Our field robotics group runs mowing and crop-watching experiments on grass plots and orchard strips. We need a robot mower that carries a small quadcopter to its work; we build the machines for our own trials.

1. Mow at least 480 mm wide in one pass. Cutting height from 35 mm or lower to 70 mm or higher, in at least five steps, set with one hand, without tools and with no more than 30 N.
2. Carry a quadcopter of 1.6 kg, which is part of the order. It takes off from the parked machine and flies for at least 10 minutes.
3. Drive at 0.6 m/s or more and turn on the spot. Climb grass of 8 degrees continuously and 15 degrees briefly. Stay put on 15 degrees without power, yet let one person push it when it is dead.
4. On-board electrical supply of 12 V, for 345 W over 1.5 hours.
5. For our van and gates, without the aircraft: at most 1450 mm long, 800 mm wide and 1100 mm high.
6. Mass at most 72 kg, aircraft included.
7. Radio control with a live forward picture, from at least 500 mm above the ground.
8. Notice obstacles ahead, on both sides and behind. The cutter must stop within 3 s of the stop button, a tip-over, a lift or loss of radio. The button must be in reach from behind, at least 700 mm up.
9. Work in wet grass, dust and clippings. No hosing down.
10. Students repair it with hand tools; the cutting unit must come out as a whole.
11. 20 machines a year. Cost matters: a middle-priced machine, with catalogue units where they serve.
12. We have a university workshop for machining, welding, woodwork, composites, printing and electronics. Local firms offer casting, forging, moulding, extrusion, sheet work, gear cutting, springs and coating.

---

## What grass and slope ask for

My mass estimate is 79 kg, or 775 N. I take rolling drag on grass as a tenth of the weight.

- 8 degrees: 775 × (0.139 + 0.099) = 185 N, or 12 N m at each of two 260 mm wheels.
- 15 degrees: 775 × (0.259 + 0.097) = 275 N, or 18 N m each.
- Electrical energy: 345 W × 1.5 h = 518 Wh.

## Four choices that set the layout

| Question | Chosen | Alternative, and why it loses |
|---|---|---|
| Blade power | 2.6 kW petrol engine, blade on its shaft | Battery: 2.6 kW × 1.5 h = 3.9 kWh, or 13 batteries of 307 Wh and 2.9 kg, 38 kg in all |
| Steering | Two driven rear wheels, two front castors | Steered front axle: cannot turn on the spot and needs its own actuator |
| Cutting height | Deck moves inside the frame | Raising the frame on its wheels lifts 79 kg, not the mower's 28 kg |
| Aircraft's place | Front feet on the nose cover, rear feet on silencer guard and air cleaner | A 600 × 500 × 1.5 mm steel platform adds 3.5 kg |

## A tube frame around a hanging mower

Two rails of 20 × 20 × 2 mm tube run above the deck, one on each side of the engine. From castors to rear axle they span 1022 mm. With the whole 775 N at midspan, each rail sees 775 × 1.022 / 8 = 99 N m. At 0.72 cm³ that is 137 MPa, against a yield of 235 MPa. The real load is spread, so this leaves room for bumps.

Four square posts slide in sleeves under the rails and carry the mower. One M6 screw draws each against its sleeve.

## Deck and blade

The 533 mm blade runs at 2900 rpm, a tip speed of 81 m/s, about 15 mm inside the deck's wall. At 20 a year a drawn deck with a volute would not repay its press tool, so the deck is spun and round. It therefore mulches, with the discharge flap shut.

The 1.5 mm deck does not carry the engine alone. Two folded 2 mm aprons meet under the engine, and two 3 mm angle beams run from axle to axle. The mower's 275 N at mid-span gives each beam 21 N m, about 35 MPa at 0.6 cm³.

## Setting the height with one hand

Two cross axles carry 70 mm cranks whose pins turn in the posts' feet. Deck, cranks and frame form a parallelogram, and a tie rod makes the front cranks follow the rear ones. The cranks swing 47.5 degrees in six notches, so the cut runs from 31 to 77 mm.

At the lowest notch the weight asks 275 N × 69 mm = 18.9 N m. An extension spring gives 264 N × 64 mm = 16.9 N m. The hand holds the rest, about 10 N at the knob. Bending the spring steel lever to free its peg takes about 20 N sideways.

## Wheel drives

| Link | Needed | Available |
|---|---|---|
| Wheel torque, continuous | 12 N m | 5 N m × 3 × 0.95 = 14 N m |
| Wheel torque, brief | 18 N m | 25 N m |
| Chain 06B | 25 N m / 54.6 mm = 460 N | about 8.9 kN breaking load |
| Outer 6004 bearing, all weight on one wheel | 640 N | about 5 kN static |
| 20 mm stub axle at its root | 775 N × 60 mm = 46 N m | 59 MPa in C45 |

Each 120 W motor has a 20:1 worm gearbox, then a chain on 12 and 36 teeth. The worm lays the motor along the frame. It does not lock itself, so each motor has a spring-applied brake: 0.8 × 20 × 3 = 48 N m at the wheel, against 13 N m on 15 degrees. A latching hand lever releases it for pushing. Slots in the drive plate tension the chain.

## The quadcopter

Four square aluminium booms sit between two laminate plates. Each rotor takes 0.18 N m at 8000 rpm, 151 W, which should lift about 10 N: 40 N against 16 N of weight. Hovering at about 200 W, 80% of the 55 Wh pack lasts 13 minutes. Both are estimates.

There is no dock; silicone shoes grip the covers and bear the silencer's heat. The engine moves with the deck, so the aircraft's tilt changes from about 3 to 13 degrees between the highest and lowest cut. It must leave before the engine is started.

## Stopping and seeing

The stop button lies in series with contactor coil, precharge, wheel brakes and the coil that holds off the engine's flywheel brake. Without current the wheels brake and the ignition is earthed. A tilt switch sits in the blade circuit too. Ten ultrasonic sensors look ahead (2), aside (4), behind (2) and at the ground (2), the last two to notice a lift. One between the castors alone would miss a lift at the rear, so the other watches the ground behind the rear axle, from a tab on the axle tube. It hangs 128 mm up, only 51 mm above grass cut at 77 mm. Many sealed ultrasonic sensors are blind that close, so the ground sensors must be of a type that reads from well under 50 mm, as cut grass stands uneven.

## Pieces and processes

At this volume I avoid dedicated tools, except the deck's spinning former and a simple mould for the shoes.

| Pieces | Material | Process and what it asks |
|---|---|---|
| Rails, posts, arms, mast | S235 | Sawn, drilled, welded; square cuts and few mitres |
| Covers, aprons, tray, radio box | DC01, 1 to 2 mm | Laser, folded; relieved corners |
| Drive plates, beams, cranks, quadrant | S235, 3 to 5 mm | Laser, some bent or welded |
| Deck | DC01, 1.5 mm | Spun; round, with an opening wall |
| Stub axles, blade adapter | C45 | Turned |
| Wheel hubs | Aluminium 6061-T6 | Turned and bored from both ends |
| Axle bushes, pin spacers | Acetal | Turned |
| Chain cases, board box, flap, motor mounts | PA12 | Powder printed |
| Aircraft plates and legs | Phenolic laminate | Routed flat |
| Booms | Aluminium 6063-T6 | Sawn, drilled, anodised |
| Strips, skirt, cable combs | EPDM | Laser cut |

Engine, blade, gearmotors, chains, wheels, castors, batteries, camera, radios and rotor motors are bought.

## Cables, assembly and service

Two 12.8 V, 24 Ah batteries stand ahead of the rear axle. Both circuit boards share a gasketed box behind them; leads leave between two rubber combs. Leads to the sensors in the nose follow the rails' inner faces, the rear ground sensor's lead is tied along the axle tube, and two cables climb the mast. Leads to the moving deck have slack loops.

Weld and coat the frame; fit castors, drives and battery bay. Build the mower aside, lower the frame over it and fit the four post screws. Then come covers, lid, mast and aircraft. To take the mower out, disconnect its leads, free the throttle cable, undo the same four screws and lift the frame, about 50 kg, off it.

## Check against the brief

| Target | Verdict |
|---|---|
| Cut 480 mm; 35 to 70 mm in five steps | Met: 533 mm; 31 to 77 mm in six |
| Setting force 30 N | Met by calculation: 20 N sideways and 10 N along the arc make 22 N; friction to be tested |
| Carry 1.6 kg; fly 10 minutes | Carrying met: 16 N, on average 4 N a foot; grip on slopes and flight time to be tested |
| 0.6 m/s, turn on the spot | Met: 0.73 m/s; the front sweeps a radius of up to 1.15 m |
| 8 and 15 degrees | Met in torque; tyre grip on wet grass to be tested |
| Hold on 15 degrees; push when dead | Brake torque met; tyre grip and pushing force through the worm to be tested |
| 12 V, 345 W, 1.5 h | Met: 614 Wh against 518 Wh |
| 1450 × 800 × 1100 mm | Met: 1311 × 710 × 914 mm, castors at their widest and longest swing |
| 72 kg | Missed: about 79 kg; engine and steel frame are the price of simple making. Aluminium covers would save 5.4 kg, and the other 1.6 kg must come out of the frame. Will you accept 79 kg, or pay for aluminium covers and a lighter frame, still to be worked out? |
| Picture from 500 mm | Met: 607 mm with the camera level and about 515 mm when it is tilted fully down, less the few millimetres that loaded tyres sag; a bracket 20 mm lower would just miss, at about 495 mm |
| Obstacle sensing | Sensors fitted on all sides; control software to be tested |
| Button at 700 mm; blade stops in 3 s | Height met: 782 mm; stopping time to be tested for each trigger, and the ground sensors' reading over grass |
| Wet grass and dust | To be tested |
| Hand tools, mower out whole | Met: four screws, leads and throttle cable; lifting the frame off takes four people, about 13 kg each |
| 20 a year, middle price | Processes suit 20; not costed, so the price is still to be worked out |

Two more weak spots remain. At the lowest cut the deck's rim is only 21 mm above the ground, and slopes much beyond 10 degrees use torque that the motors give only briefly.

Not yet in the model that follows:

- Holding up its release: your answer on the mass, and the aluminium covers and lighter frame if you choose them; also the costing, and the choice of a ground sensor that reads from well under 50 mm.

design.py (build123d, millimetres) builds the pieces and their assembly, and ends with product, the parts list, where each made piece names the folder of its shop programs. Its other words: bodies: what moves as one, the first standing still; joins: how the copies of a body hold; joints: a tree, each at 0 in the pose drawn; stops: copies that meet at the end of a range; loops: pins that close a linkage; couples: gears, screws, belts and cables; rolls: how it runs on the floor; springs: their two ends; cables: drawn only; order: each copy with the way it comes from, and how far; show: about six seconds of the product at work; along: threaded on before the wire is fixed; limbs: a latch, tab or flap that bends as part of its piece; carries: the load of its use; yearly: how many are made in a year; spec: the ratings, loads, sizes and flows of such a product; drives: what moves each axis; tools: tool points with their payload. Part 1 of 5:

FILE: design.py
"""Robot mower: a petrol mower hung in a driven tube frame, with a camera mast and a quadcopter on its nose."""
import math

from build123d import *


# The nose faces -y and its front lies at y = 0; +x is the robot's left.
X, Y, Z = Vector(1, 0, 0), Vector(0, 1, 0), Vector(0, 0, 1)
RIGHT, LEFT = SIDES = (-1, 1)
NAME = {RIGHT: "right", LEFT: "left"}
CLEAR = {3: 3.4, 4: 4.5, 5: 5.5, 6: 6.6, 8: 9, 10: 11}  # ISO 273 clearance holes
PITCH = {3: 0.5, 4: 0.7, 5: 0.8, 6: 1, 8: 1.25, 10: 1.5, 12: 1.75}
RELIEF = {5: (3.8, 1.5), 8: (6.3, 2), 12: (9.5, 2.65)}  # diameter and width behind a thread
LEAD_IN, WASHER_T, SHIM_T, SMALL_WASHER_T = 0.5, 1.6, 1, 0.8
NUT_HOLE, NUT_HEAD, NUT_L, NUT_NECK, COVER_HOLE = 7, 9, 10, 4.4, 6.4  # countersunk M5 rivet nuts; the covers' holes take up the welded frame's scatter

# Frame
TUBE, TUBE_WALL, TUBE_R = 20, 2, 3
HALF = TUBE / 2
RAIL_X, RAIL_TOP, RAIL_L = 268, 348, 1208
RAIL_Z, RAIL_UNDER, FRAME_X = RAIL_TOP - HALF, RAIL_TOP - TUBE, RAIL_X + HALF
CROSS_L = 2 * RAIL_X - TUBE
NOSE_CROSS_Y, MAST_CROSS_Y, REAR_CROSS_Y = 155, 805, 1145
CAP_T = 2
NOSE_SCREW_X, NOSE_TOP_SCREW_Y, NOSE_SIDE_SCREW_Y = (-230, 0, 230), 112, (40, 186)
PANEL_SCREW_Y, REAR_SCREW_X = (850, 966, 1120), (-200, 0, 200)
POST_Y, SLEEVE_L, SLEEVE_SCREW_Z = (210, 825), 186, 292
POST, POST_R, POST_STEP = 15, 1.5, 12
POST_X, POST_BOLT_Z = RAIL_X - HALF + TUBE_WALL + POST / 2, 250  # a screw of its own draws the solid post against the sleeve's inner wall
PIVOT_Z = (58, 58 + POST_STEP)
POST_HOLES = tuple(POST_BOLT_Z - PIVOT_Z[0] - k * POST_STEP for k in range(3))  # above the pivot
FOOT, FOOT_L, FOOT_R = 25, 22, 4
POST_L = POST_HOLES[0] + HALF - FOOT / 2

# Castors: 125 mm wheel, oval top plate with two M8 holes at 100
CASTOR_D, CASTOR_W, CASTOR_H, CASTOR_TRAIL, CASTOR_HUB = 125, 37, 155, 34, 44
CASTOR_PLATE, CASTOR_EAR, CASTOR_HOLES, CASTOR_T, RACE_D, RACE_H = 80, 24, 100, 3, 74, 13
CASTOR_X, CASTOR_Y, CASTOR_SWING = 258, -4, {RIGHT: -10, LEFT: -4}
ARM_L, ARM_TOP, ARM_BUSH = 124, CASTOR_H + TUBE, 12

# Covers
SKIN, SKIN_R, COVER_PLAY = 1.5, 1.5, 0.4
NOSE_L, NOSE_H, NOSE_REAR_H, NOSE_TOP = 222, 172, 191, RAIL_TOP + SKIN
TRIM_X, TRIM_Y, TRIM_BOW, TRIM_W, TRIM_LEG = 254, 212, 30, 15, (6, 2)
TRIM_R = (TRIM_X ** 2 + TRIM_BOW ** 2) / (2 * TRIM_BOW)
LABEL, LABEL_T, LABEL_AT = (136, 126), 0.5, (34, 82)
SENSOR_D, SENSOR_FLANGE = 22, 29
SENSOR_X, SENSOR_Z, NOSE_SENSOR_Y, PANEL_SENSOR_Y = 202, 263, 90, 887
REAR_SENSOR_X, REAR_SENSOR_Z, SENSOR_TAB, SENSOR_TAB_HOLE = 178, 202, (36, 44), 26
PANEL_FRONT, PANEL_REAR, PANEL_LOW, PANEL_STEP, ARCH_R = POST_Y[1] - HALF, REAR_CROSS_Y + HALF, 146, 248, 140
LID_X, LID_FRONT, LID_REAR, LID_H = 263, 801, 1150, 28
LID_Y, LID_L = (LID_FRONT + LID_REAR) / 2, LID_REAR - LID_FRONT
TAB, TAB_T, TAB_X, TAB_HOLE = (24, 24), 5, 60, 14
STRIP_T, STRIP_H, STRIP_END = 3, 21, 9

# Battery bay
HANGER_X, TRAY_X, TRAY_Z, TRAY_T, TRAY_END, TRAY_SIDE, TRAY_BOLT_Z = 125, 140, 184, 2, 30, 18, 202
TRAY_GAP = 2 * SHIM_T  # lets the tray into the welded frame; as many washers as fit take it up at the front bolts
TRAY_L, TRAY_Y = REAR_CROSS_Y - MAST_CROSS_Y - TUBE - TRAY_GAP, (REAR_CROSS_Y + MAST_CROSS_Y + TRAY_GAP) / 2
BATTERY, BATTERY_Y, TERMINAL = (181, 77, 167), (884.5, 961.5), (78, 18, 14)
CRADLE = (210, 196, 6)
BAR_W, BAR_T, ROD_Y, ROD_L = 25, 3, (836, 1010), 192
BOARD, BOARD_T, BOARD_HOLES, BOARD_LIFT, BOARD_X, BOARD_Y = (122, 80), 1.6, (112, 70), 12, 63, 1077
RANGE_SENSORS = (*[f"right sensor {k}" for k in (1, 2, 3, 4)], "left sensor 4", "ground sensor", *[f"left sensor {k}" for k in (3, 2, 1)])
CONTROLLER_PLUGS = {"mast": (-56, -14), "right encoder": (-56, 1), "stop": (-56, 17), "supply": (-21, 33), "coil": (6, 34), "right brake": (16, 34), "left brake": (26, 34), "blade": (36, 34),
                    "charger": (46, 34), "left encoder": (56, -20), "rear ground sensor": (56, -8), "driver": (56, 4), **{name: (11.5 * (k - 4), -30) for k, name in enumerate(RANGE_SENSORS)}}
DRIVER_PLUGS = {"right A": (-36, -30), "right B": (-12, -30), "left B": (12, -30), "left A": (36, -30), "minus": (-32, 30), "plus": (-8, 30), "controller": (-56, 4)}
BOX, BOX_WALL, BOX_RIM, BOX_R, BOX_BOSS, BOX_PILOT, BOX_PILOT_L, BOX_LID_T = (254, 84, 55), 3, (7, 20), 2, 7, 2.3, 8.6, 2  # inside width and length, and height over all
GASKET_W, GASKET_T, GASKET_SEAT, COMB, ENTRY_PITCH, ENTRY_GRIP = 5, 3, 2, (250, 7), 9, 0.2
BOX_SPAN, BOX_END_PITCH, BOX_REAR_X, BOX_FEET, BOX_FOOT_H = (269, 101), 76, 38, (200, 36), 10  # the lid's screws, and those from the tray
ENTRIES = {RIGHT: ("right sensor 1", "right sensor 2", "right sensor 3", "mast", "stop", "right brake", "right encoder", "right sensor 4", "blade", "supply", "charger", "right A", "right B"),
           LEFT: ("left sensor 1", "left sensor 2", "left sensor 3", "ground sensor", "left brake", "left A", "left B", "left encoder", "left sensor 4", "plus", "minus", "coil", "rear ground sensor")}  # from the comb's ends inward
CHARGE_X, SWITCH_X, CONTROL_Z, DEVICE_D, CHARGE_L = -70, 70, 290, 22, 28
DEVICE_HOLE = DEVICE_D + 0.3  # IEC 60947-5-1 panel devices
GEAR_HOLES, GEAR_L, STUD_PITCH, STUD_L, WAY_PITCH = 56, 44, 26, 8, 12
PANEL_UNITS = {  # place, turn, and width, height and pairs of studs
    "Contactor": ((0, CONTROL_Z), 0, (44, 46, 1)), "Tilt switch": ((-100, CONTROL_Z), 0, (26, 20, 1)), "Pull timer": ((100, CONTROL_Z), 0, (26, 28, 2)),
    "Fuse holder": ((175, 303), -90, (26, 14, 1)), "Fuse box": ((-175, 303), 90, (38, 24, 3))}

# Rear wheels and their drives
TYRE_D, TYRE_W, BEAD_D, RIM_W, RIM_D, RIM_WEB, TREAD_DEPTH, TREAD_ROWS, TREAD_BLOCK = 260, 85, 100, 55, 122, 6, 3, 28, 10
WHEEL_X, WHEEL_Y, WHEEL_Z = 293, 1018, TYRE_D / 2
PLATE_X, PLATE_T, PLATE_R, PLATE_Y, PLATE_LOW = 214, 4, 5, (WHEEL_Y - 74, WHEEL_Y + 124), 60
STUB_FLANGE, STUB_FLANGE_T, STUB_PCD, STUB_PILOT, STUB_PILOT_L, STUB_SHOULDER, STUB_THREAD_L = 64, 6, 50, 14, 3, 26, 23
BEARING_BORE, BEARING_D, BEARING_W, JOURNAL_D, BEARING_SEAT = 20, 42, 12, 19.99, 41.98  # 6004-2RS, g6 and N7
SPACER_TUBE, AXLE_WASHER = (25, 20.5), (25, 12.5, 6)
HUB_X, HUB_L, HUB_D, HUB_PILOT, HUB_SPIGOT, HUB_BORE, HUB_PCD, HUB_TAP, HUB_DRILL = 233, 77, 78, 52, 51.9, 36, 66, 15, 19
CHAIN_PITCH, ROLLER_D, LINK_H, LINK_T, CHAIN_INSIDE = 9.525, 6.35, 8.2, 2.4, 5.72  # ISO 606 06B-1
PINION_TEETH, SPROCKET_TEETH, LINKS, SPROCKET_T, CHAIN_RISE = 12, 36, 52, 5, 58
CHAIN_X = HUB_X + 0.5 + SPROCKET_T / 2
GEARBOX, GEARBOX_W, GEARBOX_HOLES, GEAR_SHAFT, MOTOR_D, MOTOR_L, WORM_OFFSET, SLOT_TRAVEL, KEY_SUNK = 76, 56, 56, 12, 66, 135, 20, 5, 2.5
BRAKE_D, BRAKE_L, RELEASE_LIFT, RELEASE_L, RELEASE_T, RELEASE_PIN, RELEASE_SWING = 56, 32, 6, 34, 4, 4, 25
CASE_INSIDE, CASE_W, CASE_T, CASE_GAP, EAR_D, EAR_T, EAR_OFF = (126, 100), 28, 2.5, 2, 13, 4, 8.5

# Deck
DECK_Y, DECK_TOP, DECK_T = 580, 152, 1.5
DECK_FLAT, DECK_SHOULDER, DECK_LEAN, DECK_H, DECK_LIP, DECK_LIP_R, DECK_HOLE = 222, 58, 7, 100, 11, 6, 70
ENGINE_PCD, ENGINE_BOLTS = 203, (90, 210, 330)  # mower engine flange
CHUTE_TURN, CHUTE_W, CHUTE_H = 190, 150, 40
APRON_X, APRON_T, APRON_R, APRON_WAIST, CHEEK_START, APRON_PAST, APRON_H = 221, 2, 2, 138, 184, 24, 68
APRON_BOLTS, TONGUE_X, TONGUE_GAP = ((-55, 185), (55, 185)), 150, 1  # the aprons' tongues meet under the engine
BEAM_X, BEAM_L, BEAM_H, BEAM_T, BEAM_FOOT, BEAM_BOLTS = 131, 636, 30, 3, (10, 13), (50, 152, 284)  # the last bolt lies beyond the deck
CRANK_L, CRANK_RISE, CRANK_X, CRANK_T, CRANK_BOSS, CRANK_EYE = 70, 40, 230, 5, 28, 24
AXLE_D, COLLAR_D, COLLAR_L, COLLAR_SPIGOT, CROSS_PIN, CROSS_PIN_AT = 12, 20, 14, 16, 4, 6
PIN_FIT, PIN_SPIGOT, PIN_THREAD_L, END_PLAY, AXLE_PLAY = 11.9, 10, 13, 0.3, 0.6
ROD_RISE, TIE_ROD_W, TIE_ROD_EYE = 95, 20, 24
LIFT_X, LIFT_STUD, LIFT_L, LIFT_D, LIFT_WIRE = 212, 342, 220, 22, 2.8  # the lift spring bears nine tenths of the mower's weight in every notch
ANCHOR_L, ANCHOR_T, ANCHOR_HOLE, ANCHOR_EDGE, ANCHOR_BOLTS = 54, 3, 6, 8, ((-19, -4), (-19, -34))
BUSH_D, BUSH_PRESS, BUSH_L, BUSH_FLANGE, SPACER_D, RUN_BORE, COLLAR_BORE = 16, 0.08, 6, 22, 25, 12.2, 12.1
LEVER_RISE, LEVER_L, LEVER_W, LEVER_T, LEVER_SCREWS, LEVER_ROOT, LEVER_BEND = 35, 220, 22, 1.5, (24, 44), 54, 4
PEG_R, PEG_D, PEG_L, PEG_THREAD_L, PEG_PLAY, PEG_LEAN, NOTCH, NOTCHES = 115, 8, 7.5, 10, 0.3, 0.5, 9.5, range(-3, 3)
QUADRANT_T, QUADRANT_R, STOP_R, QUADRANT_SCREW, OVERTRAVEL = 3, 127, 62, (100, 5), 1
KNOB_START, KNOB_L, KNOB_W, KNOB_T = 160, 68, 38, 22
FLAP_ANGLE, FLAP_T, FLAP_LOW, FLAP_OPEN = 50, 4, 94, 60
HINGE_U, HINGE_Z, HINGE_L, HINGE_D, HINGE_PIN, TAIL_L, TAIL_R = 210, 15, 130, 20, 6, 20, 3
CAP_D, CAP_H, CAP_SHEET, CAP_GRIP, CAP_BITE, FLAP_PLAY = 15, 7, 0.3, 5.2, 0.15, 0.8
COIL_R, COIL_WIRE, COIL_TURNS, COIL_PITCH, COIL_GAP, COIL_LEG, COIL_SLOPES = 5.25, 2.5, 11, 2.6, 36.4, 30, (15, 13.2)
BRACKET_T, BRACKET_BACK, BRACKET_FRONT, BRACKET_SCREWS = 2, 36, 10, (-29, 40)
SKIRT, SKIRT_T, SKIRT_BAR, SKIRT_SCREW_X, SKIRT_SCREW_DROP = (430, 72), 3, 18, (-180, 0, 180), 48
SOLENOID_X, SOLENOID_Y, SOLENOID_HOLES, SOLENOID_D, SOLENOID_L = 184, 204, 50, 40, 80
CRANKSHAFT_D, SHOULDER_Z, SHAFT_END_Z, KEY_W = 7 / 8 * IN, -40, -82, 4.8  # 7/8 inch mower crankshaft
BLADE_BOLT, BLADE_BOLT_PITCH, BLADE_BOLT_L, BLADE_HOLE, ADAPTER_BORE = 3 / 8 * IN, IN / 24, 1.5 * IN, 9.8, 22.26  # 3/8-24 UNF
ADAPTER_D, ADAPTER_L, ADAPTER_FLANGE, ADAPTER_FLANGE_T, DRIVE_PIN, DRIVE_PIN_R, KEYWAY_TO = 40, 48, 70, 10, 8, 26, 13.5
BLADE_L, BLADE_W, BLADE_T, BLADE_EDGE = 533, 56, 4, 110
THROTTLE_Y, TIE_Y, MAST_TIE_Z = 372, (228, 322, 610), (452, 560)
LEAD_D, MOTOR_LEAD_D, MAIN_D, BOWDEN_D, MAST_CABLE_D, PHASE_D = 3, 4, 5, 5, 3.8, 2

# Mast
SOCKET, SOCKET_Z, SOCKET_BOLTS, MAST_Z = 25, (300, 432), (314, 416), (304, 737)
MAST_Y = MAST_CROSS_Y - HALF - SOCKET / 2
TOP_PLATE, TOP_PLATE_T, TOP_HOLES = (110, 80), 4, (90, 60)
RADIO, RADIO_T, RADIO_LIP, RADIO_SCREW_Y, RADIO_Y = (168, 140, 93), 1, 16, 50, 775
VENT, VENT_PITCH, VENTS, VENT_X, VENT_Z = (3.6, 26), 7.4, 13, 22, (28, 65)
ROD_AT, MUSHROOM_AT, GROMMET_AT, FLOOR_GROMMET_AT = (-62, 78), (74, 80), (-42, 76), (-68, 30)
MODULES = {"Receiver": ((-44, 0), (46, 26, 14)), "Video sender": ((45, -46), (50, 26, 16)), "Satellite module": ((12, 8), (50, 50, 14))}  # place and size
GROMMET_D, GROMMET_BORE, GROMMET_FLANGE, GROMMET_LIP = 12, 8, 16, 1.5
STOP_Z, LIP_SCREW_X, PATCH_AT, PATCH_D, PATCH_H = 40, 24, (56, 42), 44, 9  # stop button in the rear wall, satellite antenna on the roof
STALK_R, STALK_BEND, STALK_LEAN, MUSHROOM_D = 190, 16, 18, 46
CAMERA_X, CAMERA_Z, CAMERA_D, CAMERA_L, CAMERA_NECK, LUG_X, LUG_T = -90, 607, 80, 146, 46, -12, 8  # tilted fully down, it still looks from above 500
MOUNT_T, KNUCKLE_T, MOUNT_W, MOUNT_Z, MOUNT_BOLTS, ARC_R, WAVE_T, PAN, TILT = 4, 3, 32, 641, (661, 683), 14, 0.5, 40, 30

# Quadcopter: z = 0 is the face under the motors
MOTORS = ((-260, -124), (260, -124), (-208, 182), (208, 182))
DRONE_AT, DRONE_YAW, DRONE_PITCH, PROP_TURN = (9, 232), 3, -6.4, (88, 0, 66, -32)
BOOM, BOOM_WALL, BOOM_L, BOOM_Z, BOOM_END, BOOM_HOLES, BOOM_PIN, BOOM_TIE = 12, 1, 222, -4, 32, (10, 34), 14, -76
CENTRE_T, PILLARS, SHELF_LIFT, HOLD_DROP = 2, ((-18, -38), (18, -38), (-12, 42), (12, 42)), 20, 30
CENTRE_OUTLINE = ((30, -56), (76, -46), (82, -22), (52, 4), (62, 40), (42, 60))
SHELF, HOLD, HOLD_Y, PILOT_HOLES = (92, 104), (96, 220), -55, 45
SEAT_D, SEAT_T, FIN_T, LEG_SCREW = 44, 7, 4, (-4, -32)
ROTOR_HOLES = (19, 25)  # 35 mm outrunner
LEG_T, LEG_L, LEG_LEAN, LEG_TOP, LEG_TIP, SHOE_R, SHOE_GRIP = 3, 150, 19, (-28, 19), 14, 10, 0.4
PROP_D, PROP_Z, PROP_HUB = 279, 42, 8
ESC, ESC_AT, ESC_TIE, PACK, PACK_Y = (56, 24, 9), 148, 22, (68, 106, 28), -112
LEG_TIE_AT, LEG_TIE_W, SPARE_PLUG, SPARE_PLUG_AT = (-11, -62), 33, (10, 6, 14), (-96, -10, -54)

# Catalogue units
EMERGENCY_STOP_D = 22  # threaded body in the hole
EMERGENCY_STOP_COLLAR = 29.5  # collar diameter
EMERGENCY_STOP_COLLAR_H = 11  # collar height
EMERGENCY_STOP_HEAD = 40  # mushroom head diameter
EMERGENCY_STOP_HEAD_H = 19  # head height
EMERGENCY_STOP_RISE = 39  # head's top above the panel, without a key
EMERGENCY_STOP_TRAVEL = 5  # travel to the latch
EMERGENCY_STOP_KEY_D = 0  # lock barrel in the head, 0 for twist release
EMERGENCY_STOP_PANEL = 2  # panel thickness that it is drawn for
EMERGENCY_STOP_MAX_PANEL = 5  # thickest panel
EMERGENCY_STOP_NUT = 29  # fixing ring diameter
EMERGENCY_STOP_NUT_H = 6  # fixing ring height
EMERGENCY_STOP_DEEP = 47  # depth behind the panel's front, without solder tabs
EMERGENCY_STOP_BLOCK_W = 10  # width of one contact block
EMERGENCY_STOP_BLOCK_L = 38  # length of the contact blocks
EMERGENCY_STOP_BLOCKS = 2  # contact blocks side by side
EMERGENCY_STOP_SCREW = 5.5  # head of a terminal screw, turned from behind (0: solder tabs)
EMERGENCY_STOP_TERM_W = 0  # solder tab's width (0: screw terminals)
EMERGENCY_STOP_TERM_T = 0  # solder tab's thickness
EMERGENCY_STOP_TERM_L = 0  # solder tab's length
SPRING_PIN_D = 4  # nominal diameter: that of the drilled hole
SPRING_PIN_L = 20  # length
SPRING_PIN_WALL = 0.8  # wall thickness
SPRING_PIN_CHAMFER = 0.75  # length of the tapered ends
SPRING_PIN_SLOT = 0.48  # slot width, fitted
PARALLEL_KEY_B = 4  # width
PARALLEL_KEY_H = 4  # height
PARALLEL_KEY_L = 16  # length over the round ends
PARALLEL_KEY_CHAMFER = 0.2  # chamfer of the long edges


def sin(degrees):
    return math.sin(math.radians(degrees))


def cos(degrees):
    return math.cos(math.radians(degrees))


def polar(r, degrees):
    return r * cos(degrees), r * sin(degrees)


def grid(w, h):
    return [(i * w / 2, j * h / 2) for i in SIDES for j in SIDES]


def pitch_radius(teeth):
    return CHAIN_PITCH / 2 / sin(180 / teeth)


def chain_run(centres):
    """The slant of the chain's straight runs, and their length in pitches."""
    slant = math.degrees(math.asin((pitch_radius(PINION_TEETH) - pitch_radius(SPROCKET_TEETH)) / centres))
    return slant, centres * cos(slant) / CHAIN_PITCH


def chain_centres():
    centres = LINKS * CHAIN_PITCH / 4
    for _ in range(20):
        slant, run = chain_run(centres)
        centres += (LINKS - 2 * run - PINION_TEETH * (0.5 + slant / 180) - SPROCKET_TEETH * (0.5 - slant / 180)) * CHAIN_PITCH / 2
    return centres


RAIL_NUT_Y = (*NOSE_SIDE_SCREW_Y, THROTTLE_Y, *PANEL_SCREW_Y)
CENTRES = chain_centres()
CHAIN_SLANT, CHAIN_RUN = chain_run(CENTRES)
MOTOR_DY, MOTOR_DZ = polar(CENTRES, CHAIN_RISE)
CASE_EARS = [(0, s * (CASE_INSIDE[0] / 2 + EAR_OFF)) for s in SIDES] + [(CENTRES + CASE_INSIDE[1] / 2 + EAR_OFF, 0)]
CRANK_DY, CRANK_DZ = polar(CRANK_L, CRANK_RISE)
AXLES = [(y + CRANK_DY, z + CRANK_DZ) for y, z in zip(POST_Y, PIVOT_Z)]
STOP_SPREAD = math.degrees(math.asin((LEVER_W / 2 + 5.05) / STOP_R))  # an M6 head meets the lever's edge
QUADRANT_BOLTS = [polar(STOP_R, LEVER_RISE - NOTCHES[-1] * NOTCH - STOP_SPREAD), polar(*QUADRANT_SCREW)]
LOW_STOP = polar(STOP_R, LEVER_RISE - NOTCHES[0] * NOTCH + STOP_SPREAD)
BOOM_PLACES = [Rot(0, 0, math.degrees(math.atan2(y, x))) * Pos(math.hypot(x, y), 0, 0) for x, y in MOTORS]
BOOM_BOLTS = [(place * Pos(s - BOOM_END - BOOM_L, 0, 0)).position for place in BOOM_PLACES for s in BOOM_HOLES]
LEG_SIDE = (-1, -1, 1, 1)
SHOES = [place * Pos(-LEG_LEAN, 0, SHOE_R - LEG_L) * Rot(0, 0, 90 - 90 * side) for place, side in zip(BOOM_PLACES, LEG_SIDE)]
DRONE_TURN = Rot(0, 0, DRONE_YAW) * Rot(DRONE_PITCH, 0, 0)
DRONE = Pos(*DRONE_AT, NOSE_TOP + SHOE_R - (DRONE_TURN * SHOES[0]).position.Z) * DRONE_TURN
PERCH_Z = (DRONE * SHOES[2]).position.Z - SHOE_R - DECK_TOP - APRON_T  # top of silencer guard and air cleaner
ROD_PINS = [Vector(CRANK_X + CRANK_T, y, z) + Vector(0, *polar(CRANK_L, ROD_RISE)) for y, z in AXLES]  # they point inboard, away from the tyre
LIFT_AT = ROD_PINS[0] + (ROD_PINS[1] - ROD_PINS[0]).normalized() * LIFT_STUD
ANCHOR = Pos(LIFT_X, LIFT_AT.Y - LIFT_L, DECK_TOP + APRON_T)
BOX_SCREWS = [*grid(BOX_SPAN[0], BOX_END_PITCH), (0, -BOX_SPAN[1] / 2), *[(s * BOX_REAR_X, BOX_SPAN[1] / 2) for s in SIDES]]
COMB_Z = BOX[2] - GASKET_SEAT - COMB[1]
ENTRY_X = {name: s * (COMB[0] / 2 - COMB[1] - k * ENTRY_PITCH) for s in SIDES for k, name in enumerate(ENTRIES[s])}
ENTRY_D = {**dict.fromkeys(ENTRY_X, LEAD_D), "mast": MAST_CABLE_D, "stop": MAST_CABLE_D, "plus": MAIN_D, "minus": MAIN_D, **{f"{name} {pole}": MOTOR_LEAD_D for name in NAME.values() for pole in "AB"}}
PANEL_PLACES = {piece: Pos(*at) * Rot(0, 0, turn) for piece, (at, turn, _) in PANEL_UNITS.items()}
PANEL_SCREWS = {piece: [(where * Pos(0, s * GEAR_HOLES / 2)).position for s in SIDES] for piece, where in PANEL_PLACES.items()}

UP, DOWN = (Align.CENTER, Align.CENTER, Align.MIN), (Align.CENTER, Align.CENTER, Align.MAX)
CUT = Mode.SUBTRACT


# Features: each works on the part that is being built

def spot(at, way=Z, x=None):
    """A place whose z axis points along way."""
    return Location(Plane(Vector(at), x_dir=x, z_dir=way))


def holes(d, points, way=Z, depth=None):
    """Holes that enter from the side way; without a depth they go through."""
    with Locations(*[spot(p, way) for p in points]):
        Cylinder(d / 2, depth or 1500, align=DOWN if depth else Align.CENTER, mode=CUT)


def nut_holes(points, way):
    """Countersunk holes for rivet nuts, through one wall."""
    with Locations(*[spot(p, way) for p in points]):
        CounterSinkHole(NUT_HOLE / 2, NUT_HEAD / 2, HALF, 90)


def rod(d, start, length, way=Z, mode=Mode.ADD):
    with Locations(spot(start, way)):
        Cylinder(d / 2, length, align=UP, mode=mode)


def block(size, at, r=0, mode=Mode.ADD):
    """A block that stands on at, with its upright edges rounded."""
    with BuildSketch(Plane(Vector(at))) as base:
        RectangleRounded(*size[:2], r) if r else Rectangle(*size[:2])
    extrude(base.sketch, amount=size[2], mode=mode)


def outline(corners, r=0):
    """A polygon; a third number at a corner is its radius."""
    with BuildSketch(mode=Mode.PRIVATE) as shape:
        Polygon(*[c[:2] for c in corners], align=None)
        for c in corners:
            if radius := c[2] if len(c) > 2 else r:
                fillet(shape.vertices().sort_by_distance((*c[:2], 0))[0], radius)
    return shape.sketch


def slab(plane, corners, t, r=0, mode=Mode.ADD):
    extrude(plane * outline(corners, r), amount=t, dir=plane.z_dir, mode=mode)


def turned(corners, mode=Mode.ADD):
    """Revolves a half section of (radius, z) corners about z."""
    revolve(Plane.XZ * outline(corners), Axis.Z, mode=mode)


def threaded_end(d, shoulder, length):
    """Corners of a thread with its relief and chamfer, up to the axis."""
    (neck, width), end = RELIEF[d], shoulder + length
    return [(neck / 2, shoulder), (neck / 2, shoulder + width), (d / 2, shoulder + width), (d / 2, end - (d - neck) / 2), (neck / 2, end), (0, end)]


def hexagon(flats, z, height):
    with BuildSketch(Plane.XY.offset(z)) as section:
        RegularPolygon(flats / 2, 6, major_radius=False)
    extrude(section.sketch, amount=height)


def tube(length, size=TUBE, wall=TUBE_WALL, r=TUBE_R):
    with BuildSketch() as section:
        RectangleRounded(size, size, r) if r else Rectangle(size, size)
        RectangleRounded(size - 2 * wall, size - 2 * wall, r - wall, mode=CUT) if r else Rectangle(size - 2 * wall, size - 2 * wall, mode=CUT)
    extrude(section.sketch, amount=length)


def flange(start, end, out, way, t, r, corners=None, depth=0, wider=0):
    """A square bend from start to end on the sheet's inner face, and its flange, which turns from out to way.
    Corners are (along the bend, depth from the inner face)."""
    start, end = Vector(start), Vector(end)
    along, length = (end - start).normalized(), (end - start).length
    with BuildSketch(Plane(start + way * r, x_dir=out, z_dir=way.cross(out))) as bend:
        Circle(r + t)
        Circle(r, mode=CUT)
        Rectangle(r + t, r + t, align=Align.MIN, mode=Mode.INTERSECT)
    extrude(bend.sketch, amount=length, dir=along)
    corners = corners or [(-wider, r), (length + wider, r), (length + wider, depth, 1), (-wider, depth, 1)]
    extrude(Plane(start + out * r, x_dir=along, z_dir=along.cross(way)) * outline(corners), amount=t, dir=out)


def pan(w, l, t, r, end_h, side_h):
    """A folded tray, w by l inside, with its floor under z = 0 and relieved corners."""
    a, b = w / 2 - r, l / 2 - r
    block((2 * a, 2 * b - 2 * t, t), (0, 0, -t))
    block((2 * a - 2 * t, 2 * b, t), (0, 0, -t))
    for s in SIDES:
        flange((t - a, s * b, 0), (a - t, s * b, 0), Y * s, Z, t, r, depth=end_h, wider=t + r - 0.3)
        flange((s * a, t - b, 0), (s * a, b - t, 0), X * s, Z, t, r, depth=side_h, wider=t + r - 0.3)


def arc_slot(plane, middle, half, t):
    """The slot in which an M5 clamp screw swings by half each way."""
    with BuildSketch(plane) as slot:
        SlotArc(Edge.make_circle(ARC_R, start_angle=middle - half + 0.8, end_angle=middle + half - 0.8), CLEAR[5])
    extrude(slot.sketch, amount=t, both=True, mode=CUT)


def teeth(count, t):
    """An ISO 606 sprocket disc about z = 0, with a gap on +x."""
    p, seat, flank, spread = pitch_radius(count), 0.515 * ROLLER_D, 0.12 * ROLLER_D * (count + 2), 65 - 45 / count
    tips = p + 0.3 * ROLLER_D
    end, centre = Vector(p - seat * cos(spread), seat * sin(spread)), Vector(p - (seat + flank) * cos(spread), (seat + flank) * sin(spread))
    turn = math.atan2(centre.Y, centre.X) - math.acos((centre.length ** 2 + tips ** 2 - flank ** 2) / (2 * centre.length * tips))
    tip = Vector(polar(tips, math.degrees(turn)))
    mid = centre + ((end + tip) / 2 - centre).normalized() * flank
    other = lambda v: Vector(v.X, -v.Y)
    arcs = [(other(tip), other(mid), other(end)), (other(end), Vector(p - seat, 0), end), (end, mid, tip), (tip, Vector(polar(tips, 180 / count)), other(tip).rotate(Axis.Z, 360 / count))]
    rim = Wire([Edge.make_three_point_arc(*arc).rotate(Axis.Z, k * 360 / count) for k in range(count) for arc in arcs])
    extrude(Pos(0, 0, -t / 2) * Face(rim), amount=t, dir=Z)


# Frame. Tubes lie along their own z.

def make_side_rail():
    with BuildPart() as rail:
        tube(RAIL_L)
        split(bisect_by=Plane((0, 0, HALF), z_dir=(1, 0, 1)))
        nut_holes([(HALF, 0, y) for y in RAIL_NUT_Y], X)
        for s in SIDES:  # one takes a nut, the other drains
            nut_holes([(0, s * HALF, NOSE_TOP_SCREW_Y)], Y * s)
    return rail.part


def make_front_tube():
    with BuildPart() as front:
        tube(2 * FRAME_X)
        split(bisect_by=Plane((0, 0, HALF), z_dir=(1, 0, 1)))
        split(bisect_by=Plane((0, 0, 2 * FRAME_X - HALF), z_dir=(1, 0, -1)))
        nut_holes([(HALF, 0, FRAME_X + x) for x in NOSE_SCREW_X], X)
    return front.part


def make_cross_tube():
    with BuildPart() as cross:
        tube(CROSS_L)
    return cross.part


def make_rear_tube():
    with BuildPart() as rear:
        tube(CROSS_L)
        nut_holes([(HALF, 0, CROSS_L / 2 + x) for x in REAR_SCREW_X], X)
    return rear.part


def make_corner_post():
    with BuildPart() as post:
        tube(RAIL_UNDER - ARM_TOP)
        holes(4, [(HALF, 0, 60)], X, HALF)  # vent
    return post.part


def make_castor_arm():
    with BuildPart() as arm:
        tube(ARM_L)
        holes(ARM_BUSH + 0.2, [(0, 0, (ARM_L + s * CASTOR_HOLES) / 2) for s in SIDES], X)
    return arm.part


def make_arm_bush():  # keeps the castor's bolt from crushing the tube
    with BuildPart() as bush:
        rod(ARM_BUSH, (0, 0, 0), TUBE)
        holes(CLEAR[8], [(0, 0)])
    return bush.part


def make_tube_cap():
    with BuildPart() as cap:
        block((TUBE, TUBE, CAP_T), (0, 0, 0), TUBE_R)
    return cap.part


def make_post_sleeve():
    with BuildPart() as sleeve:
        tube(SLEEVE_L)
        holes(CLEAR[6], [(-HALF, 0, RAIL_UNDER - POST_BOLT_Z)], -X, HALF)
        nut_holes([(HALF, 0, RAIL_UNDER - SLEEVE_SCREW_Z)], X)
    return sleeve.part


def make_tray_hanger():
    with BuildPart() as hanger:
        tube(RAIL_UNDER - TRAY_Z)
        holes(CLEAR[5], [(0, 0, RAIL_UNDER - TRAY_BOLT_Z)], X)
    return hanger.part


def make_axle_tube():
    with BuildPart() as axle:
        tube(2 * PLATE_X)
    return axle.part


def make_mast_socket():
    with BuildPart() as socket:
        tube(SOCKET_Z[1] - SOCKET_Z[0], SOCKET)
        holes(CLEAR[5], [(0, 0, z - SOCKET_Z[0]) for z in SOCKET_BOLTS], X)
    return socket.part


def make_lid_tab():
    with BuildPart() as tab:
        slab(Plane.XY, [(-TAB[0] / 2, 0), (TAB[0] / 2, 0), (TAB[0] / 2, TAB[1], 6), (-TAB[0] / 2, TAB[1], 6)], TAB_T)
        holes(5, [(0, TAB_HOLE)])
    return tab.part


def make_sensor_tab():  # holds a sensor that looks at the ground
    w, l = SENSOR_TAB
    with BuildPart() as tab:
        slab(Plane.XY, [(-w / 2, 0), (w / 2, 0), (w / 2, l, 12), (-w / 2, l, 12)], CAP_T)
        holes(SENSOR_D + 0.3, [(0, SENSOR_TAB_HOLE)])
    return tab.part


def make_left_drive_plate():
    """The origin lies on the rear axle, in the inner face."""
    front, rear, top, low = PLATE_Y[0] - WHEEL_Y, PLATE_Y[1] - WHEEL_Y, RAIL_UNDER - WHEEL_Z - PLATE_T - PLATE_R, PLATE_LOW - WHEEL_Z
    with BuildPart() as plate:
        slab(Plane.YZ, [(front, top), (front, low, 50), (62, low, 40), (rear, 70, 60), (rear, top)], PLATE_T)
        flange((PLATE_T, front, top), (PLATE_T, rear, top), Z, X, PLATE_T, PLATE_R, depth=RAIL_X + 3 - PLATE_X - PLATE_T)
        holes(STUB_PILOT + 0.2, [(0, 0, 0)], X)
        holes(CLEAR[6], [(0, *polar(STUB_PCD / 2, a)) for a in range(0, 360, 90)], X)
        holes(4, [Vector(0, *ear).rotate(Axis.X, CHAIN_RISE) for ear in CASE_EARS], X)
        with BuildSketch(Plane.YZ):  # the gearmotor slides in these to tension the chain
            with Locations((MOTOR_DY, MOTOR_DZ)):
                SlotCenterToCenter(SLOT_TRAVEL, 30, rotation=CHAIN_RISE)
                with GridLocations(GEARBOX_HOLES, GEARBOX_HOLES, 2, 2):
                    SlotCenterToCenter(SLOT_TRAVEL, CLEAR[6], rotation=CHAIN_RISE)
            with Locations((-32, 135)):
                RectangleRounded(50, 70, 15)
        extrude(amount=PLATE_T, mode=CUT)
    return plate.part


def make_right_drive_plate():
    with BuildPart() as plate:
        add(make_left_drive_plate().mirror(Plane.YZ))
    return plate.part


def make_hanger_post():
    with BuildPart() as post:
        block((POST, POST, POST_L), (0, 0, 0), POST_R)
        holes(6, [(0, 0, z - FOOT / 2) for z in POST_HOLES], X)
    return post.part


def make_post_foot():
    with BuildPart() as foot:
        block((FOOT, FOOT, FOOT_L), (0, 0, 0), FOOT_R)
        holes(AXLE_D, [(0, 0, 0)])
    return foot.part


# Covers

def make_nose_cover():
    """The origin lies on the top front edge of the frame."""
    a, r = FRAME_X + COVER_PLAY - SKIN_R, SKIN_R
    with BuildPart() as cover:
        with BuildSketch():
            with BuildLine():
                Polyline((-TRIM_X, TRIM_Y), (-TRIM_X, NOSE_L), (-a, NOSE_L), (-a, 2 * r), (r - a, 2 * r), (r - a, r), (a - r, r), (a - r, 2 * r), (a, 2 * r), (a, NOSE_L), (TRIM_X, NOSE_L), (TRIM_X, TRIM_Y))
                ThreePointArc((TRIM_X, TRIM_Y), (0, TRIM_Y + TRIM_BOW), (-TRIM_X, TRIM_Y))
            make_face()
        extrude(amount=SKIN, dir=Z)
        flange((r - a, r, 0), (a - r, r, 0), -Y, -Z, SKIN, r, depth=NOSE_H, wider=2 * r - 0.2)
        for s in SIDES:
            flange((s * a, 2 * r, 0), (s * a, NOSE_L, 0), X * s, -Z, SKIN, r, [(-3 * r, r), (NOSE_L - 2 * r, r), (NOSE_L - 2 * r, NOSE_REAR_H, 2), (-3 * r, NOSE_H, 1)])
        holes(COVER_HOLE, [(x, 0, -HALF) for x in NOSE_SCREW_X], Y)
        holes(SENSOR_D + 0.3, [(s * SENSOR_X, 0, SENSOR_Z - RAIL_TOP) for s in SIDES], Y)
        holes(COVER_HOLE, [*[(0, y, -HALF) for y in NOSE_SIDE_SCREW_Y], (0, POST_Y[0], SLEEVE_SCREW_Z - RAIL_TOP)], X)
        holes(SENSOR_D + 0.3, [(0, NOSE_SENSOR_Y, SENSOR_Z - RAIL_TOP)], X)
        holes(COVER_HOLE, [(s * RAIL_X, NOSE_TOP_SCREW_Y, SKIN) for s in SIDES], Z, SKIN)
    return cover.part


def make_label():
    with BuildPart() as label:
        block((*LABEL, LABEL_T), (0, 0, 0), 1)
    return label.part


def make_side_panel():
    """The origin lies on the rear axle."""
    front, rear = PANEL_FRONT - WHEEL_Y, PANEL_REAR - WHEEL_Y
    with BuildPart() as panel:
        slab(Plane.XY, [(front, PANEL_LOW - WHEEL_Z, 2), (0, PANEL_LOW - WHEEL_Z, 0), (0, PANEL_STEP - WHEEL_Z, 0), (rear, PANEL_STEP - WHEEL_Z, 2), (rear, RAIL_TOP - WHEEL_Z, 2), (front, RAIL_TOP - WHEEL_Z, 2)], SKIN)
        holes(2 * ARCH_R, [(0, 0)])
        holes(COVER_HOLE, [*[(y - WHEEL_Y, RAIL_Z - WHEEL_Z) for y in PANEL_SCREW_Y], (POST_Y[1] - WHEEL_Y, SLEEVE_SCREW_Z - WHEEL_Z)])
        holes(SENSOR_D + 0.3, [(PANEL_SENSOR_Y - WHEEL_Y, SENSOR_Z - WHEEL_Z)])
    return panel.part


def make_rear_panel():
    """The origin lies on the floor, under its middle."""
    half = [(PLATE_X, TRAY_Z, 5), (PLATE_X, PANEL_STEP, 5), (FRAME_X, PANEL_STEP, 2), (FRAME_X, RAIL_UNDER - 4, 1), (RAIL_X - HALF - 4, RAIL_UNDER - 4, 1), (RAIL_X - HALF - 4, RAIL_TOP, 1)]
    with BuildPart() as panel:
        slab(Plane.XY, half + [(-x, z, r) for x, z, r in reversed(half)], SKIN)
        holes(COVER_HOLE, [*[(x, RAIL_Z) for x in REAR_SCREW_X], *[(s * HANGER_X, TRAY_BOLT_Z) for s in SIDES]])
        holes(DEVICE_HOLE, [(CHARGE_X, CONTROL_Z), (SWITCH_X, CONTROL_Z)])
        holes(SENSOR_D + 0.3, [(s * REAR_SENSOR_X, REAR_SENSOR_Z) for s in SIDES])
        holes(CLEAR[4], [p for pair in PANEL_SCREWS.values() for p in pair])
    return panel.part


def make_lid():
    """Upside down, as it is folded."""
    with BuildPart() as lid:
        pan(2 * LID_X, LID_L, SKIN, SKIN_R, LID_H, LID_H)
        holes(COVER_HOLE, [(s * TAB_X, 0, LID_H - TAB_HOLE) for s in SIDES], Y)
    return lid.part


def make_lid_end_strip():
    with BuildPart() as strip:
        block((2 * (LID_X - STRIP_END), STRIP_H, STRIP_T), (0, STRIP_H / 2, 0), 1)
        holes(12, [(s * TAB_X, TAB_HOLE - 1) for s in SIDES])
    return strip.part


def make_lid_side_strip():
    with BuildPart() as strip:
        block((LID_L - 2 * STRIP_END, STRIP_H, STRIP_T), (0, STRIP_H / 2, 0), 1)
    return strip.part


# Battery bay

def make_tray():
    with BuildPart() as tray:
        pan(2 * TRAY_X, TRAY_L - 2 * TRAY_T, TRAY_T, TRAY_T, TRAY_END, TRAY_SIDE)
        holes(COVER_HOLE, [(s * HANGER_X, 0, TRAY_BOLT_Z - TRAY_Z) for s in SIDES], Y)
        holes(CLEAR[6], [(0, y - TRAY_Y) for y in ROD_Y])
        holes(CLEAR[3], [(x, BOARD_Y - TRAY_Y + y) for x, y in grid(*BOX_FEET)])
        holes(8, [(s * 115, -50) for s in SIDES])  # drains
    return tray.part


def make_battery_bar():
    span = ROD_Y[1] - ROD_Y[0]
    with BuildPart() as bar:
        block((BAR_W, span + 22, BAR_T), (0, 0, 0), 5)
        holes(CLEAR[6], [(0, s * span / 2) for s in SIDES])
    return bar.part


def make_battery_cradle():
    with BuildPart() as cradle:
        block(CRADLE, (0, 0, 0), 10)
        block((BATTERY[0] + 0.6, 2 * BATTERY[1] + 0.6, CRADLE[2]), (0, 0, 0), 3, CUT)
        holes(CLEAR[6], [(0, s * (ROD_Y[1] - ROD_Y[0]) / 2) for s in SIDES])
    return cradle.part


BOARD_SCREWS = [(s * BOARD_X + x, y) for s in SIDES for x, y in grid(*BOARD_HOLES)]


def box_layer(out, z, height, mode=Mode.ADD):
    """The plan of the board box, offset outward from its inner faces."""
    block((BOX[0] + 2 * out, BOX[1] + 2 * out, height), (0, 0, z), BOX_R + out, mode)


def make_board_box():
    """Keeps water and clippings off both boards: every screw hole is blind."""
    top = BOX[2]
    with BuildPart() as box:
        box_layer(BOX_WALL, 0, top)
        box_layer(BOX_RIM[0], top - BOX_RIM[1], BOX_RIM[1])
        box_layer(0, BOX_WALL, top, CUT)
        block((COMB[0], 4 * BOX_RIM[0], top), (0, -BOX[1] / 2, COMB_Z - COMB[1]), mode=CUT)
        for p in BOX_SCREWS:
            rod(BOX_BOSS, (*p, 0), top)
        for x, y in BOX_SCREWS:  # webs tie the bosses to the wall
            root = Vector(min(max(x, -BOX[0] / 2), BOX[0] / 2), min(max(y, -BOX[1] / 2), BOX[1] / 2))
            block((BOX_BOSS - 1, BOX_BOSS - 1, top - BOX_RIM[1]), (root + Vector(x, y)) / 2)
        box_layer(GASKET_W, top - GASKET_SEAT, GASKET_SEAT, CUT)
        for p in BOARD_SCREWS:
            rod(BOX_BOSS, (*p, 0), BOARD_LIFT)
        for p in grid(*BOX_FEET):
            rod(BOX_BOSS, (*p, 0), BOX_FOOT_H)
        holes(BOX_PILOT, [*[(*p, top) for p in BOX_SCREWS], *[(*p, BOARD_LIFT) for p in BOARD_SCREWS]], Z, BOX_PILOT_L)
        holes(BOX_PILOT, grid(*BOX_FEET), -Z, BOX_PILOT_L)
    return box.part


def make_box_lid():
    with BuildPart() as lid:
        block((BOX_SPAN[0] + 9, BOX_SPAN[1] + 9, BOX_LID_T), (0, 0, 0), 8)
        holes(CLEAR[3], BOX_SCREWS)
    return lid.part


def make_box_gasket():  # closed-cell foam, which the lid squeezes by a third
    with BuildPart() as gasket:
        box_layer(GASKET_W, 0, GASKET_T)
        box_layer(0, 0, GASKET_T, CUT)
    return gasket.part


def make_cable_comb():  # two of them close round the leads and grip them
    with BuildPart() as comb:
        block((*COMB, GASKET_W), (0, -COMB[1] / 2, 0))
        for name, x in ENTRY_X.items():
            holes(ENTRY_D[name] - ENTRY_GRIP, [(x, 0)])
    return comb.part


def make_controller_board():
    with BuildPart() as board:
        block((*BOARD, BOARD_T), (0, 0, 0))
        holes(3.2, grid(*BOARD_HOLES))
    return board.part


def make_driver_board():
    return make_controller_board()


# Rear drives. Round pieces lie along their own z, which points outboard.

JOURNAL = (HUB_X - PLATE_X - PLATE_T, HUB_X - PLATE_X - PLATE_T + HUB_L - 0.5)  # it ends inside the outer bearing, so that the nut clamps the inner rings


def make_stub_axle():
    """z = 0 lies on the drive plate."""
    pilot, rim, r = STUB_PILOT / 2, STUB_FLANGE / 2, JOURNAL_D / 2
    with BuildPart() as axle:
        turned([(0, -STUB_PILOT_L), (pilot - LEAD_IN, -STUB_PILOT_L), (pilot, LEAD_IN - STUB_PILOT_L), (pilot, 0), (rim, 0), (rim, STUB_FLANGE_T - LEAD_IN), (rim - LEAD_IN, STUB_FLANGE_T),
                (STUB_SHOULDER / 2, STUB_FLANGE_T), (STUB_SHOULDER / 2, JOURNAL[0]), (r, JOURNAL[0]), (r, JOURNAL[1] - LEAD_IN), (r - LEAD_IN, JOURNAL[1]), *threaded_end(12, JOURNAL[1], STUB_THREAD_L)])
        holes(CLEAR[6], [polar(STUB_PCD / 2, a) for a in range(0, 360, 90)])
    return axle.part


HUB_SEATS = (0.5 + SPROCKET_T, WHEEL_X - RIM_WEB / 2 - HUB_X)  # the faces for sprocket and rim


def make_wheel_hub():
    (a, b), pilot, seat = HUB_SEATS, HUB_SPIGOT / 2, BEARING_SEAT / 2
    end = [(HUB_BORE / 2, BEARING_W), (seat, BEARING_W), (seat, LEAD_IN), (seat + LEAD_IN, 0), (pilot - LEAD_IN, 0), (pilot, LEAD_IN)]
    with BuildPart() as hub:
        turned([*end, (pilot, a), (HUB_D / 2, a), (HUB_D / 2, b), (pilot, b), *[(r, HUB_L - z) for r, z in reversed(end)]])
        for z, way in ((a, -Z), (b, Z)):
            holes(6, [(*polar(HUB_PCD / 2, 45 + k), z) for k in range(0, 360, 90)], way, HUB_TAP)
            holes(5, [(*polar(HUB_PCD / 2, 45 + k), z) for k in range(0, 360, 90)], way, HUB_DRILL)
    return hub.part


def make_bearing_spacer():
    with BuildPart() as spacer:
        rod(SPACER_TUBE[0], (0, 0, 0), HUB_L - 2 * BEARING_W)
        holes(SPACER_TUBE[1], [(0, 0)])
    return spacer.part


def make_axle_washer():
    with BuildPart() as washer:
        rod(AXLE_WASHER[0], (0, 0, 0), AXLE_WASHER[2])
        holes(AXLE_WASHER[1], [(0, 0)])
    return washer.part


def make_wheel_sprocket():
    with BuildPart() as sprocket:
        teeth(SPROCKET_TEETH, SPROCKET_T)
        holes(HUB_PILOT + 0.1, [(0, 0)])
        holes(CLEAR[6], [polar(HUB_PCD / 2, 45 + k) for k in range(0, 360, 90)])
    return sprocket.part


def make_chain_case():
    """The origin lies on the rear axle, in the drive plate's outer face; +x points to the pinion."""
    with BuildPart() as case:
        link(CENTRES, 0, *[d + 2 * CASE_T for d in CASE_INSIDE], CASE_W)
        fillet(case.faces().sort_by(Axis.Z)[-1].edges(), 2)
        for ear in CASE_EARS:
            root = Vector(CENTRES if ear[0] else 0, 0)
            with BuildSketch() as lug:
                SlotCenterPoint((root + Vector(ear)) / 2, ear, EAR_D)
            extrude(lug.sketch, amount=EAR_T)
        link(CENTRES, 0, *CASE_INSIDE, CASE_W - CASE_T, CUT)
        holes(HUB_D + 2 * CASE_GAP, [(0, 0)])
        holes(CLEAR[4], CASE_EARS)
    return case.part


# Deck. Its origin lies on the blade's axis, in the top face.

def deck_line(out, depth=DECK_H):
    """Corners of the deck's section, offset outward from its outer face: flat top, shoulder, leaning wall."""
    corner = DECK_FLAT + (DECK_SHOULDER + out) * math.tan(math.radians(45 - DECK_LEAN / 2))
    return [(corner, out, DECK_SHOULDER + out), (corner + (depth + out) * math.tan(math.radians(DECK_LEAN)), -depth)]


def deck_section(out):
    """The same with the flared rim."""
    shoulder, (r, z) = deck_line(out, DECK_H - DECK_T - out)
    return [(DECK_HOLE / 2, out), shoulder, (r, z, DECK_LIP_R - out), (deck_line(0)[1][0] + DECK_LIP_R + DECK_LIP, z)]


HINGE = Rot(0, 0, CHUTE_TURN) * Pos(HINGE_U, 0, 0)


def beam_bolts(rows):
    return [(s * BEAM_X, y) for y in rows for s in SIDES]


def deck_holes():
    """(diameter, x, y) of the bolt holes."""
    return ([(CLEAR[8], *polar(ENGINE_PCD / 2, a)) for a in ENGINE_BOLTS] + [(CLEAR[6], x, s * y) for x, y in (*APRON_BOLTS, *beam_bolts(BEAM_BOLTS[:-1])) for s in SIDES]
            + [(CLEAR[5], *tuple((HINGE * Pos(BRACKET_SCREWS[0], s * BRACKET_SCREWS[1], 0)).position)[:2]) for s in SIDES])


def make_deck():  # round, without the volute of a drawn deck
    with BuildPart() as deck:
        turned(deck_section(0) + deck_section(-DECK_T)[::-1])
        for d, x, y in deck_holes():
            holes(d, [(x, y)])
        with Locations(Rot(0, 0, CHUTE_TURN) * Pos(DECK_FLAT + DECK_SHOULDER, 0, -DECK_H)):
            Box(100, CHUTE_W, 2 * CHUTE_H, mode=CUT)
    return deck.part


def apron(axle, turn):
    """A folded hood that runs along +y from under the engine and carries one axle; z = 0 lies on the deck."""
    reach, drop = abs(axle[0] - DECK_Y), DECK_TOP - axle[1]
    a, b = APRON_X - APRON_T - APRON_R, reach + APRON_PAST
    half = [(TONGUE_X, TONGUE_GAP / 2, 0), (TONGUE_X, APRON_WAIST, 20), (a, CHEEK_START, 0), (a, b - APRON_T, 0), (a - APRON_T, b - APRON_T, 0), (a - APRON_T, b, 0)]
    slab(Plane.XY, half + [(-x, y, r) for x, y, r in reversed(half)], APRON_T)
    length = b - APRON_T - CHEEK_START
    for s in SIDES:
        flange((s * a, CHEEK_START, 0), (s * a, b - APRON_T, 0), X * s, -Z, APRON_T, APRON_R, [(0, APRON_R), (length, APRON_R), (length, APRON_H, 8), (20, APRON_H, 8), (0, 44, 8)])
    flange((APRON_T - a, b, 0), (a - APRON_T, b, 0), Y, -Z, APRON_T, APRON_R, depth=APRON_H - 10)
    holes(DECK_HOLE, [(0, 0)])
    holes(CLEAR[8], [polar(ENGINE_PCD / 2, angle + turn) for angle in ENGINE_BOLTS])
    holes(CLEAR[6], [*APRON_BOLTS, *beam_bolts(BEAM_BOLTS)])
    holes(BUSH_D, [(0, reach, -drop)], X)
    return reach, drop


def make_front_apron():
    with BuildPart() as hood:
        apron(AXLES[0], 180)
        holes(CLEAR[6], [(-LIFT_X - x, DECK_Y - ANCHOR.position.Y - y) for x, y in ANCHOR_BOLTS])
    return hood.part

def make_rear_apron():
    with BuildPart() as hood:
        reach, drop = apron(AXLES[1], 0)
        holes(CLEAR[6], [(-APRON_X, reach - u, v - drop) for u, v in QUADRANT_BOLTS], -X, APRON_T)
        holes(CLEAR[5], [(x, 0, -SKIRT_SCREW_DROP) for x in SKIRT_SCREW_X], Y)
        holes(CLEAR[4], [(SOLENOID_X + s * SOLENOID_HOLES / 2, SOLENOID_Y) for s in SIDES])
    return hood.part


def make_deck_beam():  # carries the engine from axle to axle
    """The origin lies on the aprons, in the middle of its row of bolts."""
    inner, outer = BEAM_FOOT
    with BuildPart() as beam:
        block((inner + outer, BEAM_L, BEAM_T), ((outer - inner) / 2, 0, 0))
        flange((outer, -BEAM_L / 2, BEAM_T), (outer, BEAM_L / 2, BEAM_T), X, Z, BEAM_T, BEAM_T, [(0, BEAM_T), (BEAM_L, BEAM_T), (BEAM_L, BEAM_H - BEAM_T, 10), (0, BEAM_H - BEAM_T, 10)])
        holes(CLEAR[6], [(0, s * y) for y in BEAM_BOLTS for s in SIDES])
    return beam.part


def make_spring_anchor():
    """The origin lies on the front apron, under the hole for the spring's hook."""
    root, high, front = -1.5 * ANCHOR_T, LIFT_AT.Z - ANCHOR.position.Z, ANCHOR_EDGE - ANCHOR_L
    toe, top = ANCHOR_BOLTS[0][0] - 9, high + ANCHOR_EDGE - ANCHOR_T
    with BuildPart() as anchor:
        slab(Plane.XY, [(toe, front, 5), (root, front), (root, ANCHOR_EDGE), (toe, ANCHOR_EDGE, 5)], ANCHOR_T)
        flange((root, front, ANCHOR_T), (root, ANCHOR_EDGE, ANCHOR_T), X, Z, ANCHOR_T, ANCHOR_T, [(0, ANCHOR_T), (ANCHOR_L, ANCHOR_T), (ANCHOR_L, top, 7), (ANCHOR_L - 2 * ANCHOR_EDGE, top, 7), (0, 14, 3)])
        holes(CLEAR[6], ANCHOR_BOLTS)
        holes(ANCHOR_HOLE, [(0, 0, high)], X)
    return anchor.part


def make_skirt():
    with BuildPart() as skirt:
        block((*SKIRT, SKIRT_T), (0, (SKIRT_BAR - SKIRT[1]) / 2, 0), 3)
        holes(CLEAR[5], [(x, 0) for x in SKIRT_SCREW_X])
    return skirt.part


def make_skirt_bar():
    with BuildPart() as bar:
        block((SKIRT[0] - 30, SKIRT_BAR, APRON_T), (0, 0, 0), 3)
        holes(CLEAR[5], [(x, 0) for x in SKIRT_SCREW_X])
    return bar.part


def link(length, turn, d0, d1, t=CRANK_T, mode=Mode.ADD):
    """A tapered arm with round ends, from the origin."""
    lean = math.degrees(math.acos((d0 - d1) / 2 / length))
    with BuildSketch(Plane.XY.rotated((0, 0, turn))) as arm:
        with BuildLine():
            root, end = CenterArc((0, 0), d0 / 2, lean, 360 - 2 * lean), CenterArc((length, 0), d1 / 2, -lean, 2 * lean)
            Line(root @ 1, end @ 0)
            Line(end @ 1, root @ 0)
        make_face()
    extrude(arm.sketch, amount=t, dir=Z, mode=mode)


def make_crank():
    with BuildPart() as crank:
        link(CRANK_L, 0, CRANK_BOSS, CRANK_EYE)
        holes(COLLAR_SPIGOT + 0.2, [(0, 0)])
        holes(PIN_SPIGOT + 0.2, [(CRANK_L, 0)])
    return crank.part


def make_lever_crank():
    turn = CRANK_RISE + LEVER_RISE
    with BuildPart() as crank:
        link(CRANK_L, 0, CRANK_BOSS, CRANK_EYE)
        link(LEVER_SCREWS[1], turn, CRANK_BOSS, LEVER_W - 2)
        holes(COLLAR_SPIGOT + 0.2, [(0, 0)])
        holes(PIN_SPIGOT + 0.2, [(CRANK_L, 0)])
        holes(5, [polar(r, turn) for r in LEVER_SCREWS])
    return crank.part


ROD_TURN = ROD_RISE - CRANK_RISE - 180


def make_rod_crank():
    with BuildPart() as crank:
        for turn in (0, ROD_TURN):
            link(CRANK_L, turn, CRANK_BOSS, CRANK_EYE)
            holes(PIN_SPIGOT + 0.2, [polar(CRANK_L, turn)])
        holes(COLLAR_SPIGOT + 0.2, [(0, 0)])
    return crank.part


def make_tie_rod():  # makes the front cranks lift with the rear ones
    span = math.dist(*AXLES)
    with BuildPart() as bar:
        block((span, TIE_ROD_W, CRANK_T), (span / 2, 0, 0))
        for x in (0, span):
            rod(TIE_ROD_EYE, (x, 0, 0), CRANK_T)
        holes(RUN_BORE, [(0, 0), (span, 0)])
        holes(CLEAR[6], [(LIFT_STUD, 0)])
    return bar.part


def make_crank_collar():
    top, r = CRANK_T + COLLAR_L, COLLAR_SPIGOT / 2
    with BuildPart() as collar:
        turned([(COLLAR_BORE / 2, LEAD_IN), (COLLAR_BORE / 2 + LEAD_IN, 0), (r - LEAD_IN, 0), (r, LEAD_IN), (r, CRANK_T), (COLLAR_D / 2, CRANK_T), (COLLAR_D / 2, top), (COLLAR_BORE / 2, top)])
        holes(CROSS_PIN, [(0, 0, top - CROSS_PIN_AT)], Y)
    return collar.part


PIN_SHOULDER, ROD_SHOULDER = POST_X + FOOT_L / 2 + END_PLAY - CRANK_X, 2 * CRANK_T + 2 * END_PLAY
SPACER_L, BUSH_FLANGE_T = POST_X - FOOT_L / 2 - END_PLAY - CRANK_X - CRANK_T, CRANK_X - APRON_X - AXLE_PLAY


def crank_pin(shoulder):
    """A lock nut, drawn to 6 N m, clamps a washer to its shoulder; the eye behind the washer runs free."""
    spigot, r = PIN_SPIGOT / 2, PIN_FIT / 2
    turned([(0, 0), (spigot - LEAD_IN, 0), (spigot, LEAD_IN), (spigot, CRANK_T), (r, CRANK_T), (r, shoulder - LEAD_IN), (r - LEAD_IN, shoulder), *threaded_end(8, shoulder, PIN_THREAD_L)])


def make_crank_pin():
    with BuildPart() as pin:
        crank_pin(PIN_SHOULDER)
    return pin.part


def make_rod_pin():
    with BuildPart() as pin:
        crank_pin(ROD_SHOULDER)
    return pin.part


def make_pin_spacer():
    with BuildPart() as spacer:
        rod(SPACER_D, (0, 0, 0), SPACER_L)
        holes(RUN_BORE, [(0, 0)])
    return spacer.part


def make_height_axle():
    length = 2 * (CRANK_X + CRANK_T + COLLAR_L)
    with BuildPart() as axle:
        rod(AXLE_D, (0, 0, 0), length)
        holes(CROSS_PIN, [(0, 0, CROSS_PIN_AT), (0, 0, length - CROSS_PIN_AT)], Y)
    return axle.part


def make_axle_bush():
    r = (BUSH_D + BUSH_PRESS) / 2
    with BuildPart() as bush:
        turned([(RUN_BORE / 2, -BUSH_L), (r - LEAD_IN, -BUSH_L), (r, LEAD_IN - BUSH_L), (r, 0), (BUSH_FLANGE / 2, 0), (BUSH_FLANGE / 2, BUSH_FLANGE_T), (RUN_BORE / 2, BUSH_FLANGE_T)])
    return bush.part
